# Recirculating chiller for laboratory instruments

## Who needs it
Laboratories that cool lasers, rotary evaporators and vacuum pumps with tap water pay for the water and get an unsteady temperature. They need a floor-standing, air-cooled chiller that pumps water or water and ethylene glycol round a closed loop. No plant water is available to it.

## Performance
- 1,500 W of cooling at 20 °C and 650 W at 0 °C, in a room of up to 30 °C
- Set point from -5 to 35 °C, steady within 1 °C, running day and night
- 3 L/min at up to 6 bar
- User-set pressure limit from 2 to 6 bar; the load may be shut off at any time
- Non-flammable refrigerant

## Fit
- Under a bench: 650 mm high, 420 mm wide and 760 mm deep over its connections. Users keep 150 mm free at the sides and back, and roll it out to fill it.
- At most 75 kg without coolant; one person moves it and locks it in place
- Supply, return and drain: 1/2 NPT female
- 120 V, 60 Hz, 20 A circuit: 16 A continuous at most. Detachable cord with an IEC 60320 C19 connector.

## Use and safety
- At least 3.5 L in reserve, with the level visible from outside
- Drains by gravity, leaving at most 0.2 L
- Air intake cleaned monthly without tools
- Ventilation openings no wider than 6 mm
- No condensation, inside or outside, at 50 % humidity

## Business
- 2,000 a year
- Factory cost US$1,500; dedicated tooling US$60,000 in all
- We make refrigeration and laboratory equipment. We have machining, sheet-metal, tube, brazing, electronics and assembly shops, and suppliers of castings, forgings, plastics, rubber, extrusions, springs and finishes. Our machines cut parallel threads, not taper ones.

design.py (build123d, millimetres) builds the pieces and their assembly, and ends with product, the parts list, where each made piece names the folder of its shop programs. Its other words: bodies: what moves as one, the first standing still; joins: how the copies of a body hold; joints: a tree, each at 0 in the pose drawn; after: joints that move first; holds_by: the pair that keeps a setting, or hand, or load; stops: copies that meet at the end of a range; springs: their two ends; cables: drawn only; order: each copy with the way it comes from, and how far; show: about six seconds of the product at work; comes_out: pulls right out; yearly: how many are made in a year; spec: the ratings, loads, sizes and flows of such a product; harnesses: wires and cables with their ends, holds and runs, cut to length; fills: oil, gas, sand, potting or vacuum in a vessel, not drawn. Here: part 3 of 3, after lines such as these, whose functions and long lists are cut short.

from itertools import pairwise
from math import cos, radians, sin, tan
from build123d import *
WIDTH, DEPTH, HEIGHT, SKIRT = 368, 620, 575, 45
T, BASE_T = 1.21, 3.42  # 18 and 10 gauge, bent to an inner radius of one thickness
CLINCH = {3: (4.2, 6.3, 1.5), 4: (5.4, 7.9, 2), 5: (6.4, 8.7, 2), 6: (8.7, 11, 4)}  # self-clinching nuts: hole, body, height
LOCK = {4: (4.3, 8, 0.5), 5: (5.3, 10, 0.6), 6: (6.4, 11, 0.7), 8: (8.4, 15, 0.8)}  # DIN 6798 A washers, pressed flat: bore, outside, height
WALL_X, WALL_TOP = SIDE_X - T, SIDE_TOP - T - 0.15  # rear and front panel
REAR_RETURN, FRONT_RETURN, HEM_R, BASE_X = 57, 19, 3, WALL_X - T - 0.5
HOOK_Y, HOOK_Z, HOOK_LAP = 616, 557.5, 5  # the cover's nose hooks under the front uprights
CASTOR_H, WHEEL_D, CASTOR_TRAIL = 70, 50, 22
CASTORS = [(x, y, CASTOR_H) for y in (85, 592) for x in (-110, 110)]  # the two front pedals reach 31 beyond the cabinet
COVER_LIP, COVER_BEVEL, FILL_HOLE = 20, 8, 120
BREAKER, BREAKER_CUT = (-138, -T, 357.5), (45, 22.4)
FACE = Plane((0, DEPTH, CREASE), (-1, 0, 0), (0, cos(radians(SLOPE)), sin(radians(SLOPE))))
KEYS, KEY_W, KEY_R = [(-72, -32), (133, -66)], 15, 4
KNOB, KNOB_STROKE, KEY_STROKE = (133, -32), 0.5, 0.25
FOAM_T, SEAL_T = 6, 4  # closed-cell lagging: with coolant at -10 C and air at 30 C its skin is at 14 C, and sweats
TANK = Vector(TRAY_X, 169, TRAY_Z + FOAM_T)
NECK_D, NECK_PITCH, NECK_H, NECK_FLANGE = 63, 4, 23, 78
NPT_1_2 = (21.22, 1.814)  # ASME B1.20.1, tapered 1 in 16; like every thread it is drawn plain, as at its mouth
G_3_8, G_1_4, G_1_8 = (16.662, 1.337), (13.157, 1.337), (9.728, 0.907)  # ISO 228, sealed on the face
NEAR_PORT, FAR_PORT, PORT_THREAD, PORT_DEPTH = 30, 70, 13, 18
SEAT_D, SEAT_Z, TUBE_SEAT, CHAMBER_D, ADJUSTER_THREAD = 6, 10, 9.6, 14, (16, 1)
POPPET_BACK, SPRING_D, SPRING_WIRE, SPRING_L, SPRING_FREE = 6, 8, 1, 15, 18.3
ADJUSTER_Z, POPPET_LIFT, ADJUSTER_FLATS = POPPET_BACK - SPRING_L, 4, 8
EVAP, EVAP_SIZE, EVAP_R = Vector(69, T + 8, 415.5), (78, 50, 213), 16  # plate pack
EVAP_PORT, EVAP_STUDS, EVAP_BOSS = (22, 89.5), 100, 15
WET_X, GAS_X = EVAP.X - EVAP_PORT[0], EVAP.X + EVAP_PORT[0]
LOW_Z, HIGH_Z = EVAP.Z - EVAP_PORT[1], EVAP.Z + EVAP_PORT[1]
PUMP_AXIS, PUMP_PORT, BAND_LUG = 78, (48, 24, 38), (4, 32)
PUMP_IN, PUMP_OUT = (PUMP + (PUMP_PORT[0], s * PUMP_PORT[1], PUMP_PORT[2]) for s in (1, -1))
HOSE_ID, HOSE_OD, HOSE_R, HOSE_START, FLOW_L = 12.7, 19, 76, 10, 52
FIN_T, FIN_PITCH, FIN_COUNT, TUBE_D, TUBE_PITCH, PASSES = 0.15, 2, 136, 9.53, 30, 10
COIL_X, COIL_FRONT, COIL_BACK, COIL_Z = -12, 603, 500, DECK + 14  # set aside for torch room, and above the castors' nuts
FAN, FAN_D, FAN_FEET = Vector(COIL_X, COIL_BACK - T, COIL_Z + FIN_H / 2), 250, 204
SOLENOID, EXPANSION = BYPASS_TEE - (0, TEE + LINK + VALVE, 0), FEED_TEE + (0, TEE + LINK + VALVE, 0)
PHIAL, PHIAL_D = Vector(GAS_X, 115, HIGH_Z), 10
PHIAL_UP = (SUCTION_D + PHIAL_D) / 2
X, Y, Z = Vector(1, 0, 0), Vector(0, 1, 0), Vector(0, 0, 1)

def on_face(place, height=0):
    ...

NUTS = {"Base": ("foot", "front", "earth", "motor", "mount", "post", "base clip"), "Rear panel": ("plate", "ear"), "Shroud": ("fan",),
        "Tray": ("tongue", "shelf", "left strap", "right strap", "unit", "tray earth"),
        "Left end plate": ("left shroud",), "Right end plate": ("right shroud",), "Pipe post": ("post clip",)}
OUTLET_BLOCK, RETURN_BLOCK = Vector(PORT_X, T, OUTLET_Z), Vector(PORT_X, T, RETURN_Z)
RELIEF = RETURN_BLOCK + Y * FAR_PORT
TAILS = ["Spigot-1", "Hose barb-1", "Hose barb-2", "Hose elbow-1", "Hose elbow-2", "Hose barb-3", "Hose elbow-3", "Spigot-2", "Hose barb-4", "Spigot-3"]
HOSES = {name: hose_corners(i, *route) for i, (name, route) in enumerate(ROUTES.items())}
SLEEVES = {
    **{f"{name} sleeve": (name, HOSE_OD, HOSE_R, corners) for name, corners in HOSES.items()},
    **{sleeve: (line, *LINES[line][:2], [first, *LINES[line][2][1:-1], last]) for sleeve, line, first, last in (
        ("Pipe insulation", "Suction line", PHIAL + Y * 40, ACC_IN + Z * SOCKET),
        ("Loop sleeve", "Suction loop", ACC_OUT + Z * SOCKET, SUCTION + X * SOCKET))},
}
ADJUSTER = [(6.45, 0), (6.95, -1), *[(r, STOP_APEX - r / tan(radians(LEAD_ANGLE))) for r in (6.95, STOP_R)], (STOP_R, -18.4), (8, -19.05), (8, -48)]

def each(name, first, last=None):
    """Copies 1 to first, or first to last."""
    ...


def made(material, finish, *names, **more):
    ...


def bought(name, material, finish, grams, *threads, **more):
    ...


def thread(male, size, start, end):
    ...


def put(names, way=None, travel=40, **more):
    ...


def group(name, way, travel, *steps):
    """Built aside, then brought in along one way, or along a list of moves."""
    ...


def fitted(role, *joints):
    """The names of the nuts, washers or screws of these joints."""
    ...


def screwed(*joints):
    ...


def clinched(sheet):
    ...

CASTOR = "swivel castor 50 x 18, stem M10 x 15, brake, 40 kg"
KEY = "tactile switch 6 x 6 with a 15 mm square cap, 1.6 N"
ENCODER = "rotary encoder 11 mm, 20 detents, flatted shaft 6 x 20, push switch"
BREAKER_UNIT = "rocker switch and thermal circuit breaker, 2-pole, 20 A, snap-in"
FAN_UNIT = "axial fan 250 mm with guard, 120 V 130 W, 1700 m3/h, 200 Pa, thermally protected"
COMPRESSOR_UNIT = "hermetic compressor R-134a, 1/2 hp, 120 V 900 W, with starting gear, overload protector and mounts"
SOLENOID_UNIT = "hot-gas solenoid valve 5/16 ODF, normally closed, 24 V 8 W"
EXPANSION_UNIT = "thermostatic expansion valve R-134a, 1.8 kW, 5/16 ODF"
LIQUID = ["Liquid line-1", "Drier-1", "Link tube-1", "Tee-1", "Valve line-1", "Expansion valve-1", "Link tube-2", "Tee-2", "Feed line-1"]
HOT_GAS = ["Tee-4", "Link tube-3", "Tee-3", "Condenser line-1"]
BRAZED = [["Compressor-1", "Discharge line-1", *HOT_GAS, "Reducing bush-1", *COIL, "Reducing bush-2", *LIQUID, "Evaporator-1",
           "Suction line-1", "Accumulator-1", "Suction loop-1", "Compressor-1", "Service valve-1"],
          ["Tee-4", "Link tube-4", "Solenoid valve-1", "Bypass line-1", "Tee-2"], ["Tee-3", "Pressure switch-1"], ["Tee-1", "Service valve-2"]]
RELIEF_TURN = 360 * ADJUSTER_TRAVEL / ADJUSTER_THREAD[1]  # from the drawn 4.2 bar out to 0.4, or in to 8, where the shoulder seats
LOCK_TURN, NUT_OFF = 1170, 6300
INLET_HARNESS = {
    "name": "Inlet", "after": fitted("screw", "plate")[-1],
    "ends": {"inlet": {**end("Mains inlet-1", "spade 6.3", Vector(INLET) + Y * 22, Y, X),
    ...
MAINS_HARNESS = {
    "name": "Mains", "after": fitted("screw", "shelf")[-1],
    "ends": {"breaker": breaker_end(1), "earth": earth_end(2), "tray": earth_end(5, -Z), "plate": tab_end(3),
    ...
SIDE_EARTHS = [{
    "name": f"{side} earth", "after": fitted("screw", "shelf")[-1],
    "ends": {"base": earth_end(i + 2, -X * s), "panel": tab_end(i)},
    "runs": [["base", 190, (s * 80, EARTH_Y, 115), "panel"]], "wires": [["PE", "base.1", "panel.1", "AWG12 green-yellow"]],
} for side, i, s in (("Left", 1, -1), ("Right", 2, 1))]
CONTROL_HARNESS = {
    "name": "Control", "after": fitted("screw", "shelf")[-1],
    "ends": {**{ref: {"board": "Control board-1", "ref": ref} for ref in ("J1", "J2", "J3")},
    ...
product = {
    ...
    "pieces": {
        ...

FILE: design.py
        **made("stainless steel 303", "stainless", "Adjuster", threads=[thread(True, ADJUSTER_THREAD, Z * ADJUSTER[-3][1], Z * ADJUSTER[-1][1])]),
        **made("stainless steel 303", "stainless", "Poppet"),
        **made("stainless steel 304", "stainless", "Relief spring"),
        **made("PC", "white plastic", "Overlay"),
        **made("PET", "clear", "Window film"),
        **made("PET", "#a9b2c2 plastic", "Rating label"),
        **made("foam", "black foam", "Air filter", "Back insulation", "Front insulation", "Tank pad", "Top insulation", "Window seal"),
        **made("FR4", "green", "Control board"),
        "Pocket pull": bought("snap-in pocket pull 94 x 27", "ABS", "#c3c7d0 plastic", 10),
        "Castor head": bought(CASTOR, "zinc steel", "zinc steel", 37, thread(True, (10, 1.5), Z * 0, Z * 15)),
        "Castor fork": bought(CASTOR, "zinc steel", "zinc steel", 72),
        "Castor wheel": bought(CASTOR, "rubber", "grey", 32),
        "LED digit": bought("seven-segment LED display 0.8 inch, green, common cathode", "epoxy", "#0a9a44 plastic", 5),
        "Encoder": bought(ENCODER, "zinc steel", "zinc steel", 4.5),
        "Encoder shaft": bought(ENCODER, "aluminium", "aluminium", 1.4),
        "Key switch": bought(KEY, "PA6", "black plastic", 0.25),
        "Units key": bought(KEY, "ABS", "#9fb3cf plastic", 0.6),
        "Power key": bought(KEY, "ABS", "#0b3a6b plastic", 0.6),
        "Knob": bought("fluted control knob 33 x 19 for a 6 mm D shaft", "ABS", "#c4c5cb plastic", 9),
        "Breaker": bought(BREAKER_UNIT, "PA6 V0", "black plastic", 45),
        "Rocker": bought(BREAKER_UNIT, "PA6 V0", "black plastic", 4),
        "Mains inlet": bought("IEC 60320 C20 appliance inlet, 20 A, screwed, 6.3 mm tabs", "PA6 V0", "black plastic", 20),
        "Relay": bought("flanged power relay, 2 make contacts 30 A, 1 hp at 120 V, coil 24 V 1.7 W, tabs", "PBT-GF30 V0", "black plastic", 86),
        "Power supply": bought("encapsulated power supply, 120 V AC to 24 V 30 W, fused, push-in terminals", "PBT-GF30 V0", "black plastic", 130),
        "Terminal block": bought("spring-clamp terminal block, 3 poles of 6 ways, 4 mm2, 32 A", "PA6 V0", "grey plastic", 45),
        "Fan motor": bought(FAN_UNIT, "steel", "black paint", 1900),
        "Fan blade": bought(FAN_UNIT, "aluminium", "black paint", 300),
        "Compressor": bought(COMPRESSOR_UNIT, "steel", "black steel", 16500),
        "Compressor mount": bought(COMPRESSOR_UNIT, "rubber NR", "black rubber", 20),
        "Accumulator": bought("suction accumulator 64 x 152, 1/2 ODF, 31 bar", "steel", "black steel", 750, thread(True, (8, 1.25), Z * 0, Z * -15)),
        "Drier": bought("filter-drier 3 cubic inch, 5/16 ODF, 42 bar", "copper", "copper", 180),
        "Expansion valve": bought(EXPANSION_UNIT, "brass", "brass", 200),
        "Sensing phial": bought("expansion valve's sensing phial on its capillary", "copper", "copper", 20),  # one unit with the valve
        "Phial strap": bought("copper strap clip 12 x 0.5", "copper", "copper", 3, flexible=True),
        "Solenoid valve": bought(SOLENOID_UNIT, "brass", "brass", 110),
        "Solenoid coil": bought("clip-on solenoid coil 24 V 8 W", "PBT-GF30", "black plastic", 140),
        "Pressure switch": bought("high-pressure switch, opens at 20 bar, solder stub", "brass", "brass", 50),
        "Service valve": bought("refrigerant access valve 1/4 flare with cap, solder stub", "brass", "brass", 25),
        "Tee": bought("wrought copper tee 5/16", "copper", "copper", 10),
        "Evaporator": bought("brazed plate evaporator 78 x 213, 20 plates, 30 bar, rear drain", "stainless steel 316", "stainless", 1700,
                             *[t for s in (-1, 1) for t in (
                                 thread(True, (8, 1.25), *[(0, y - EVAP.Y, s * EVAP_STUDS / 2) for y in (T, -9)]),
                                 thread(False, G_3_8, *[(-EVAP_PORT[0], EVAP_SIZE[1] + y, s * EVAP_PORT[1]) for y in (EVAP_BOSS, 0)]))],
                             thread(False, NPT_1_2, *[(-EVAP_PORT[0], y - EVAP.Y, -EVAP_PORT[1]) for y in (-4, 10)])),
        **{name: bought("self-adhesive foam tape 50 x 6", "foam", "black foam", grams) for name, grams in {
            "Insulating tape": 10, "Tank lagging": 45, "Port lagging": 15, "Pump lagging": 7, "Accumulator lagging": 13, "Phial lagging": 3,
            "Feed lagging": 3}.items()},
        **{name: bought(f"slit foam pipe insulation {d:.0f} x {FOAM_T}", "foam", "black foam", 8) for name, (_, d, _, _) in SLEEVES.items()},
        "Reducing bush": bought("wrought copper flush bushing 3/8 x 5/16", "copper", "copper", 1.5),
        "P-clip": bought("P-clip DIN 3016, 12 mm, strip 12 x 0.5, M5", "zinc steel", "zinc steel", 3, flexible=True),
        "Clip cushion": bought("self-adhesive silicone rubber tape 19 x 0.5", "silicone", "black rubber", 1.4),
        "Strainer": bought("lift-out tank strainer 40 mm, 100 mesh stainless gauze", "PP", "white plastic", 14),
        "Port bush": bought("flush solder bushing, 1 inch fitting x 1/2 NPT female, brass", "brass", "brass", 62, thread(False, NPT_1_2, Z * 0, Z * PORT_DEPTH)),
        "Drain plug": bought("hexagon plug 1/2 NPT, nylon", "PA6", "white plastic", 12, thread(True, NPT_1_2, Z * 4, Z * -10)),
        "Outlet adapter": bought("hose adapter 1/2 NPT x 1/2 barb, nylon", "PA6", "#e6e8dc plastic", 9, thread(True, NPT_1_2, Z * 2, Z * -11)),
        "Inlet adapter": bought("hose adapter 1/2 NPT x 5/8 barb, nylon", "PA6", "#e6e8dc plastic", 9, thread(True, NPT_1_2, Z * 2, Z * -11)),
        "Fill cap": bought("vented screw cap 63 mm", "PP", "white plastic", 20, thread(False, (NECK_D, NECK_PITCH), Z * -16, Z * 0)),
        "Pump motor": bought("carbonator motor 1/3 hp, 120 V 450 W, 1725 rpm, thermally protected", "steel", "black paint", 7500),
        "Pump": bought("rotary vane pump, brass, clamp-on, 3.8 L/min, 17 bar, G3/8", "brass", "brass", 1150,
                       *[thread(False, G_3_8, *[(s * PUMP_PORT[1], PUMP_PORT[2] - y, PUMP_PORT[0]) for y in (0, PORT_THREAD)]) for s in (-1, 1)]),
        "Band clamp": bought("V-band clamp 52 mm, strip 0.8", "stainless steel 304", "stainless", 16, flexible=True),
        "Hose barb": bought("hose barb G3/8 x 1/2 with seal, brass", "brass", "brass", 44, thread(True, G_3_8, Z * 0, Z * -10)),
        "Hose elbow": bought("elbow hose barb R3/8 x 1/2, brass, 10 bar", "brass", "brass", 63, {**thread(True, G_3_8, Z * 2, Z * -9.5), "taper": "1:16"}),
        "Hose clamp": bought("stepless ear clamp 17.8 to 21, strip 7 x 0.6", "stainless steel 304", "stainless", 2.6, flexible=True),
        **{name: bought("braided EPDM hose 12.7 x 19, 17 bar, cut to length", "rubber EPDM", "black rubber", 80) for name in HOSES},
        "Flow sensor": bought("turbine flow sensor 1 to 15 L/min, 10 bar, 5 V, G3/8 with seal", "brass", "brass", 150,
                              thread(True, G_3_8, Z * 0, Z * -10), thread(False, G_3_8, Z * FLOW_L, Z * (FLOW_L - PORT_THREAD))),
        "Temperature probe": bought("thermistor probe 10k, sheath 2 mm, G1/8 with seal", "stainless steel 316", "stainless", 18, thread(True, G_1_8, Z * 0, Z * -8)),
        "Pressure transducer": bought("pressure transducer 0 to 10 bar, 5 V, G1/4 with seal", "stainless steel 316", "stainless", 60, thread(True, G_1_4, Z * 0, Z * -11)),
        "Rivet": bought("steel blind rivet 3/16 inch, dome head, grip 1/8 to 1/4", "mild steel", "zinc steel", 2.4, set=True),
        **{f"Lock washer M{d}": bought(f"serrated lock washer DIN 6798 A {bore}", "zinc steel", "zinc steel", round(d ** 3 / 500, 1))
           for d, (bore, _, _) in LOCK.items()},  # their teeth cut the paint, and so earth each screwed panel
        **{f"Clinch nut M{d}": {"bought": f"CLINCH M{d}"} for d in CLINCH},
        "Earth tab": bought("weld-on earth tab 6.3 x 0.8", "mild steel", "steel", 0.8),
        "Spill collar": bought("self-adhesive closed-cell EPDM foam ring 120 x 140 x 28", "foam", "black foam", 12),  # fitted, it is squeezed to 20
        "Mount washer": bought("large washer ISO 7093 M6", "zinc steel", "zinc steel", 3),
        "O-ring": {"bought": "ORING 11x1.5", "material": "rubber EPDM"},
        "Inlet screw": {"bought": "ISO10642 M3x8", "finish": "blackened steel"},
        **{name: {"bought": size} for name, size in {
            "Panel screw": "ISO7045 M5x6", "Frame screw": "ISO7045 M5x8", "Port screw": "ISO7045 M5x12", "Earth screw": "ISO7045 M5x8",
            "Unit screw": "ISO7045 M4x8", "Board screw": "ISO7045 M3x6", "Standoff": "STANDOFF M3x8", "Motor bolt": "ISO4017 M6x12",
            "Mount bolt": "ISO4017 M6x35", "Castor nut": "ISO7040 M10", "Accumulator nut": "ISO7040 M8", "Dome nut": "DIN1587 M8",
            "Lock nut": "ISO4035 M16x1", "Band screw": "ISO7045 M4x16", "Band nut": "ISO10511 M4"}.items()},
    },
    "bodies": {
        "cabinet": ["Base-1"], "fan": ["Fan blade-1"], "knob": ["Knob-1", "Encoder shaft-1"], "rocker": ["Rocker-1"],
        "poppet": ["Poppet-1"], "adjuster": ["Adjuster-1", "O-ring-1"], "lock nut": ["Lock nut-1"],
        "units key": ["Units key-1"], "power key": ["Power key-1"], "cap": ["Fill cap-1"], "plug": ["Drain plug-1"],
        "filter": ["Filter frame-1", "Air filter-1"],
        **{f"{part} {i}": [f"Castor {part}-{i}"] for part in ("fork", "wheel") for i in range(1, 5)},
    },
    "joins": [
        *[[a, b, "solder"] for chain in BRAZED for a, b in pairwise(chain)],  # silver-brazed by torch, not in a furnace
        ["Relief tube-1", "Inlet block-1", "solder"], ["Relief tube-1", "Outlet block-1", "solder"],
        ["Port bush-1", "Outlet block-1", "solder"], ["Port bush-2", "Inlet block-1", "solder"],
        # The hairpins are expanded from within
        *[[pin, held, "crimp"] for pin in each("Hairpin", PASSES) for held in ("Fin pack-1", "Left end plate-1", "Right end plate-1")],
        *[[fitting, "Tank-1", "weld"] for fitting in ("Filler neck-1", *each("Spigot", 3))],  # spin-welded
        *[[f"Hose clamp-{2 * i + k}", f"{name}-1", "clamp"] for i, name in enumerate(HOSES) for k in (1, 2)],
        *[[tail, f"{list(HOSES)[i // 2]}-1", "clamp"] for i, tail in enumerate(TAILS)],
        *[join for i, tube in enumerate(("Valve line-1", "Link tube-3", "Liquid line-1"), 1)
          for join in ([f"Clip cushion-{i}", tube, "glue"], [f"P-clip-{i}", f"Clip cushion-{i}", "clamp"])],
        # Standoffs and nuts are clinched, so that the sheet flows into their undercuts
        *[[post, "Console-1", "press"] for post in each("Standoff", 6)], *[[n, "Power plate-1", "press"] for n in each("Clinch nut M3", 2)],
        *[[n, f"{sheet}-1", "press"] for sheet, joints in NUTS.items() for n in fitted("nut", *joints)],
        ["Console-1", "Front panel-1", "weld"],  # TIG stitches behind cheeks and mitres, spot welds in the shelf
        *[[f"Earth tab-{i}", sheet, "weld"] for i, sheet in enumerate(("Left panel-1", "Right panel-1", "Power plate-1"), 1)],  # stud-welded
        ["Spill collar-1", "Cover-1", "glue"],
        *[[part, "Control board-1", "solder"] for part in each("LED digit", 5) + each("Key switch", 2) + ["Encoder-1"]],
        *[[foam, "Evaporator-1", "glue"] for foam in ("Back insulation-1", "Front insulation-1", "Insulating tape-1")],
        *[[f"{sleeve}-1", f"{line}-1", "glue"] for sleeve, (line, *_) in SLEEVES.items()],
        *[[f"{foam}-1", f"{on}-1", "glue"] for foam, on in (
            ("Phial lagging", "Suction line"), ("Accumulator lagging", "Accumulator"), ("Pump lagging", "Pump"), ("Port lagging", "Inlet block"),
            ("Tank pad", "Tray"), ("Tank lagging", "Tank pad"), ("Tank lagging", "Top insulation"), ("Window seal", "Tank lagging"),
            ("Feed lagging", "Feed line"), ("Air filter", "Filter frame"))],
        ["Strainer-1", "Spigot-1", "rests"],
        ["Window film-1", "Overlay-1", "glue"], ["Window film-1", "Console-1", "glue"], ["Rating label-1", "Power plate-1", "glue"],
        ["Drip ledge-1", "Rear panel-1", "glue"],  # by its whole back, so that no water runs behind it
        ["Band clamp-1", "Pump-1", "clamp"], ["Band clamp-1", "Pump motor-1", "clamp"],
        ["Phial strap-1", "Suction line-1", "clamp"], ["Phial strap-1", "Sensing phial-1", "clamp"],
        ["Solenoid coil-1", "Solenoid valve-1", "clamp"],  # by the coil's own spring clip, which is not drawn
        ["Knob-1", "Encoder shaft-1", "press"],  # pushed on the flat, and held by its own spring insert
        ["Breaker-1", "Power plate-1", "snap"], ["Pocket pull-1", "Left panel-1", "snap"], ["Pocket pull-2", "Right panel-1", "snap"],
    ],
    "joints": [  # the castors' brake pedals, the pump's shaft and the compressor on its mounts move too
        {"name": "fan", "type": "hinge", "on": "cabinet", "moves": "fan", "at": FAN, "axis": Y},
        {"name": "knob", "type": "turn-slide", "on": "cabinet", "moves": "knob", "at": on_face(KNOB).position, "axis": -FACE.z_dir,
         "range": {"slide": [0, KNOB_STROKE]}},
        {"name": "fill", "type": "screw", "on": "cabinet", "moves": "cap", "at": (TANK.X, TANK.Y, HEIGHT), "axis": Z, "pitch": NECK_PITCH,
         "range": [0, 1500], "comes_out": True},
        {"name": "drain", "type": "screw", "on": "cabinet", "moves": "plug", "at": (WET_X, 0, LOW_Z), "axis": -Y, "pitch": NPT_1_2[1],
         "range": [0, 2100], "comes_out": True},
        {"name": "filter", "type": "slide", "on": "cabinet", "moves": "filter", "at": (0, COIL_FRONT, FAN.Z), "axis": -X,
         "range": [0, WIDTH], "comes_out": True},
        {"name": "breaker", "type": "hinge", "on": "cabinet", "moves": "rocker", "at": Vector(BREAKER) + Y, "axis": Z, "range": [0, 22],
         "holds_by": ["Rocker-1", "Breaker-1"]},
        *[{"name": name, "type": "slide", "on": "cabinet", "moves": name, "at": on_face(place).position, "axis": -FACE.z_dir, "range": [0, KEY_STROKE]}
          for name, place in zip(("units key", "power key"), KEYS)],
        {"name": "relief", "type": "slide", "on": "cabinet", "moves": "poppet", "at": RELIEF, "axis": -Z, "range": [0, POPPET_LIFT], "holds_by": "load"},
        {"name": "lock", "type": "screw", "on": "adjuster", "moves": "lock nut", "at": RELIEF, "axis": -Z, "pitch": ADJUSTER_THREAD[1],
         "range": [0, NUT_OFF], "comes_out": True},
        # Nothing stops the adjuster outward: past this range its spring goes slack, and it comes out for service
        {"name": "pressure", "type": "screw", "on": "cabinet", "moves": "adjuster", "at": RELIEF, "axis": Z, "pitch": ADJUSTER_THREAD[1],
         "range": [-RELIEF_TURN, RELIEF_TURN], "after": {"lock": LOCK_TURN}, "holds_by": ["Lock nut-1", "Inlet block-1"]},
        *[{"name": f"swivel {i}", "type": "hinge", "on": "cabinet", "moves": f"fork {i}", "at": p, "axis": Z} for i, p in enumerate(CASTORS, 1)],
        *[{"name": f"wheel {i}", "type": "hinge", "on": f"fork {i}", "moves": f"wheel {i}", "at": (x, y + CASTOR_TRAIL, WHEEL_D / 2), "axis": X}
          for i, (x, y, _) in enumerate(CASTORS, 1)],
    ],
    "stops": [{"joint": "relief", "at": 0, "between": ["Poppet-1", "Inlet block-1"]},
              {"joint": "relief", "at": POPPET_LIFT, "between": ["Poppet-1", "Adjuster-1"]},
              {"joint": "pressure", "at": RELIEF_TURN, "between": ["Adjuster-1", "Inlet block-1"]},
              {"joint": "filter", "at": 0, "between": ["Filter frame-1", "Front panel-1"]}],
    "springs": [{"copy": "Relief spring-1", "from": ["adjuster", RELIEF + Z * ADJUSTER_Z], "to": ["poppet", RELIEF + Z * POPPET_BACK]}],
    "cables": [{"d": 2, "finish": "copper", "through": [["cabinet", PHIAL + (0, 25, PHIAL_UP), Y + Z], ["cabinet", (GAS_X, 235, 480), -Z],
                                                        ["cabinet", EXPANSION + Z * 37, -Z]]}],
    "order": [
        *clinched("Base"),
        *[put([f"Castor {part}-{i}" for part in ("head", "fork", "wheel")], -Z) for i in range(1, 5)], put(each("Castor nut", 4), Z),
        *group("condenser", Z, 60, put("Fin pack-1"), *group("left end", -X, 40, *clinched("Left end plate")),
               *group("right end", X, 40, *clinched("Right end plate")), put(each("Hairpin", PASSES), -X, 330),
               put(each("Return bend", PASSES - 1) + each("Reducing bush", 2), X, 60)),
        *group("post", Z, 40, *clinched("Pipe post")), *screwed("foot", "post"),
        *group("fan", Z, 380, *clinched("Shroud"), put(["Fan motor-1", "Fan blade-1"], -Y), *screwed("fan")), *screwed("left shroud", "right shroud"),
        put("Accumulator-1", Z), put("Accumulator nut-1", -Z),
        *group("compressor", Z, 380, put(["Compressor-1", *each("Compressor mount", 4)]), put(["Suction loop-1", "Service valve-1"], X, 100),
               put("Discharge line-1", Z, 230)),
        put(each("Mount washer", 4), Z), *screwed("mount"),
        *[put(name, way, 15) for name, way in zip(LIQUID, (X, Z, Z, Z, Z, -Y, -Y, -Y, -Y))], put("Service valve-2", X, 100),
        *group("hot gas", X, 100, put(HOT_GAS[0]), *[put(name, Y) for name in HOT_GAS[1:]], put("Pressure switch-1", Z),
               *[put(name, -Y) for name in ("Link tube-4", "Solenoid valve-1", "Bypass line-1")]),
        put("Suction line-1", Z, 15), put("Evaporator-1", -Y),
        put(each("Clip cushion", 3), in_place="wound"), put(each("P-clip", 3), in_place="opened"), *screwed("post clip", "base clip"),
        put("Solenoid coil-1", Z, 60), put("Sensing phial-1", Z), put("Phial strap-1", in_place="wound"),
        put(["Pipe insulation-1", "Loop sleeve-1"], in_place="opened"),
        put(["Phial lagging-1", "Feed lagging-1", "Accumulator lagging-1"], in_place="wound"),
        put("Back insulation-1", -Y), put("Front insulation-1", Y, 20), put("Insulating tape-1", in_place="wound"),
        put(["Hose barb-3", "Hose elbow-3"], Y),
        *group("pump", [Z * 20, Y * -240], None, put("Pump motor-1"), put("Pump-1", X), put("Band clamp-1", in_place="opened"),
               put("Band screw-1", -Y), put("Band nut-1", Y), put(each("Hose barb", 2), Z), put("Pump lagging-1", in_place="wound")),
        *screwed("motor", "earth"),  # all earth screws are tightened later, on their lugs
        *group("rear", -Y, 200, put("Inlet block-1"), put("Relief tube-1", Z), put("Outlet block-1", Z), put(each("Port bush", 2), -Y),
               put("Poppet-1", -Z, 70), put("Relief spring-1", -Z, 70), *group("adjuster", -Z, 50, put("Adjuster-1"), put("O-ring-1", Z, 10)),
               put("Lock nut-1", -Z), put(["Temperature probe-1", "Pressure transducer-1"], Z), put("Flow sensor-1", -Z),
               put(["Hose elbow-1", "Hose barb-4"], Y), put("Hose elbow-2", -Z), put("Port lagging-1", in_place="wound"),
               *group("rear panel", -Y, 80, *clinched("Rear panel")), *screwed("port")),
        put(each("Rivet", 3), -Y), *screwed("stud"), put(["Drain plug-1", "Outlet adapter-1", "Inlet adapter-1"], -Y),
        *group("power plate", -Y, 60, put("Power plate-1"), put([*each("Clinch nut M3", 2), "Earth tab-3"], Y), put(["Breaker-1", "Rocker-1"], -Y, 60),
               put(["Mains inlet-1", "Rating label-1"], -Y), put(each("Inlet screw", 2), -Y)),  # with thread-locker
        *screwed("plate"), put("Drip ledge-1", -Y),
        *group("tray", [Y * 3.5, Z * 14, Y * 70, Z * 200], None, *clinched("Tray"),
               put(each("Relay", 2) + ["Power supply-1", "Terminal block-1"], -Z), *screwed("unit", "tray earth"),
               *group("tank", Z, 60, put("Tank-1"), put(each("Spigot", 2), -Z), put("Spigot-3", X), put("Filler neck-1", Z), put("Tank pad-1", -Z),
                      put("Top insulation-1", Z), put("Tank lagging-1", in_place="wound"), put("Window seal-1", -Y)),
               put("Tank strap-1", Z, 160), *screwed("left strap", "right strap")),
        *screwed("tongue"),
        *group("front", Y, 80, put("Front panel-1"), *group("console", Y, 80, put("Console-1"), put(each("Standoff", 6), FACE.z_dir)),
               *group("board", [FACE.z_dir * -22, Y * -80], None, put("Control board-1"), *[put(d, FACE.z_dir) for d in each("LED digit", 5)],
                      *[put(unit, FACE.z_dir) for unit in (["Encoder-1", "Encoder shaft-1"], ["Key switch-1", "Units key-1"], ["Key switch-2", "Power key-1"])]),
               put(each("Board screw", 6), -FACE.z_dir),  # with thread-locker
               put("Window film-1", FACE.z_dir), put("Overlay-1", FACE.z_dir), put("Knob-1", FACE.z_dir)),
        *screwed("front", "shelf"),
        *[step for i, name in enumerate(HOSES) for step in (  # a hose takes its clamps first, and is then pushed on its barbs
            put(f"{name}-1", in_place="threaded"), put(each("Hose clamp", 2 * i + 1, 2 * i + 2), along=f"{name}-1"),
            put(f"{name} sleeve-1", in_place="opened"))],
        *[step for side, i, s in (("Left", 1, -1), ("Right", 2, 1)) for step in (  # its earth wire is plugged on before a side is hung
            {"group": side, "steps": [put(f"{side} panel-1"), put(f"Earth tab-{i}", -X * s), put(f"Pocket pull-{i}", X * s)]},
            put("@" + side, turn={"at": (s * (WALL_X - HEM_R), 0, SKIRT + T + HEM_R), "axis": Y, "angle": 3 * s}, path=[Z * -12, X * 40 * s]))],
        {"group": "cover", "steps": [put("Cover-1"), put("Spill collar-1", -Z)]},
        put("@cover", turn={"at": (0, HOOK_Y, HEIGHT - COVER_LIP / 2), "axis": X, "angle": -7}, path=[Y * 8, Z * 90]),
        *screwed("ear"), put("Strainer-1", Z, 150), put("Fill cap-1", Z),
        *group("filter", -X, WIDTH, put("Filter frame-1"), put("Air filter-1", Y)),
    ],
    "show": [{"move": {"breaker": 22}, "seconds": 0.7}, {"move": {"power key": KEY_STROKE}, "seconds": 0.2},
             {"move": {"power key": 0}, "seconds": 0.2}, {"light": True, "seconds": 0.7}, {"move": {"knob.turn": 180}, "seconds": 1.2},
             {"move": {"fan": 2160}, "seconds": 3, "steady": True}, {"move": {"relief": 2}, "seconds": 0.5}],
    "harnesses": [INLET_HARNESS, MAINS_HARNESS, *SIDE_EARTHS, CONTROL_HARNESS],
    "spec": {
        "size": [WIDTH, 685, HEIGHT], "grams": 67000, "volts": 120, "watts": 1500, "bar": 6.9, "range_c": [-10, 40],
        "mates": [["Port bush-1", "1/2 NPT", OUTLET_BLOCK, -Y], ["Port bush-2", "1/2 NPT", RETURN_BLOCK, -Y],
                  ["Evaporator-1", "1/2 NPT", (WET_X, -4, LOW_Z), -Y]],
        "wetted": [*TAILS, *each("Port bush", 2), *[f"{name}-1" for name in (
            "Tank", "Strainer", *HOSES, "Pump", "Evaporator", "Drain plug", "Outlet block", "Outlet adapter", "Inlet adapter", "Inlet block", "Relief tube",
            "Poppet", "Relief spring", "Adjuster", "O-ring", "Flow sensor", "Temperature probe", "Pressure transducer")]],
        "meets": ["water", "ethylene glycol"],
        "flows": [{"of": "water", "bar": 6.9, "in": PUMP_OUT + Z * 5, "out": OUTLET_BLOCK - Y * 27, "bore": 9},
                  {"of": "water", "bar": 0, "in": RETURN_BLOCK - Y * 30, "out": PUMP_IN + Z * 5, "bore": 9}],
        "loads": [{"in": "Outlet block-1", "bar": 6.9}, {"in": "Hairpin-1", "bar": 20}, {"in": "Discharge line-1", "bar": 20}],
    },
    "fills": [{"in": "Tank-1", "of": "water", "litres": 4.1}],  # with glycol below 10 C; the charge of R-134a is left out
}
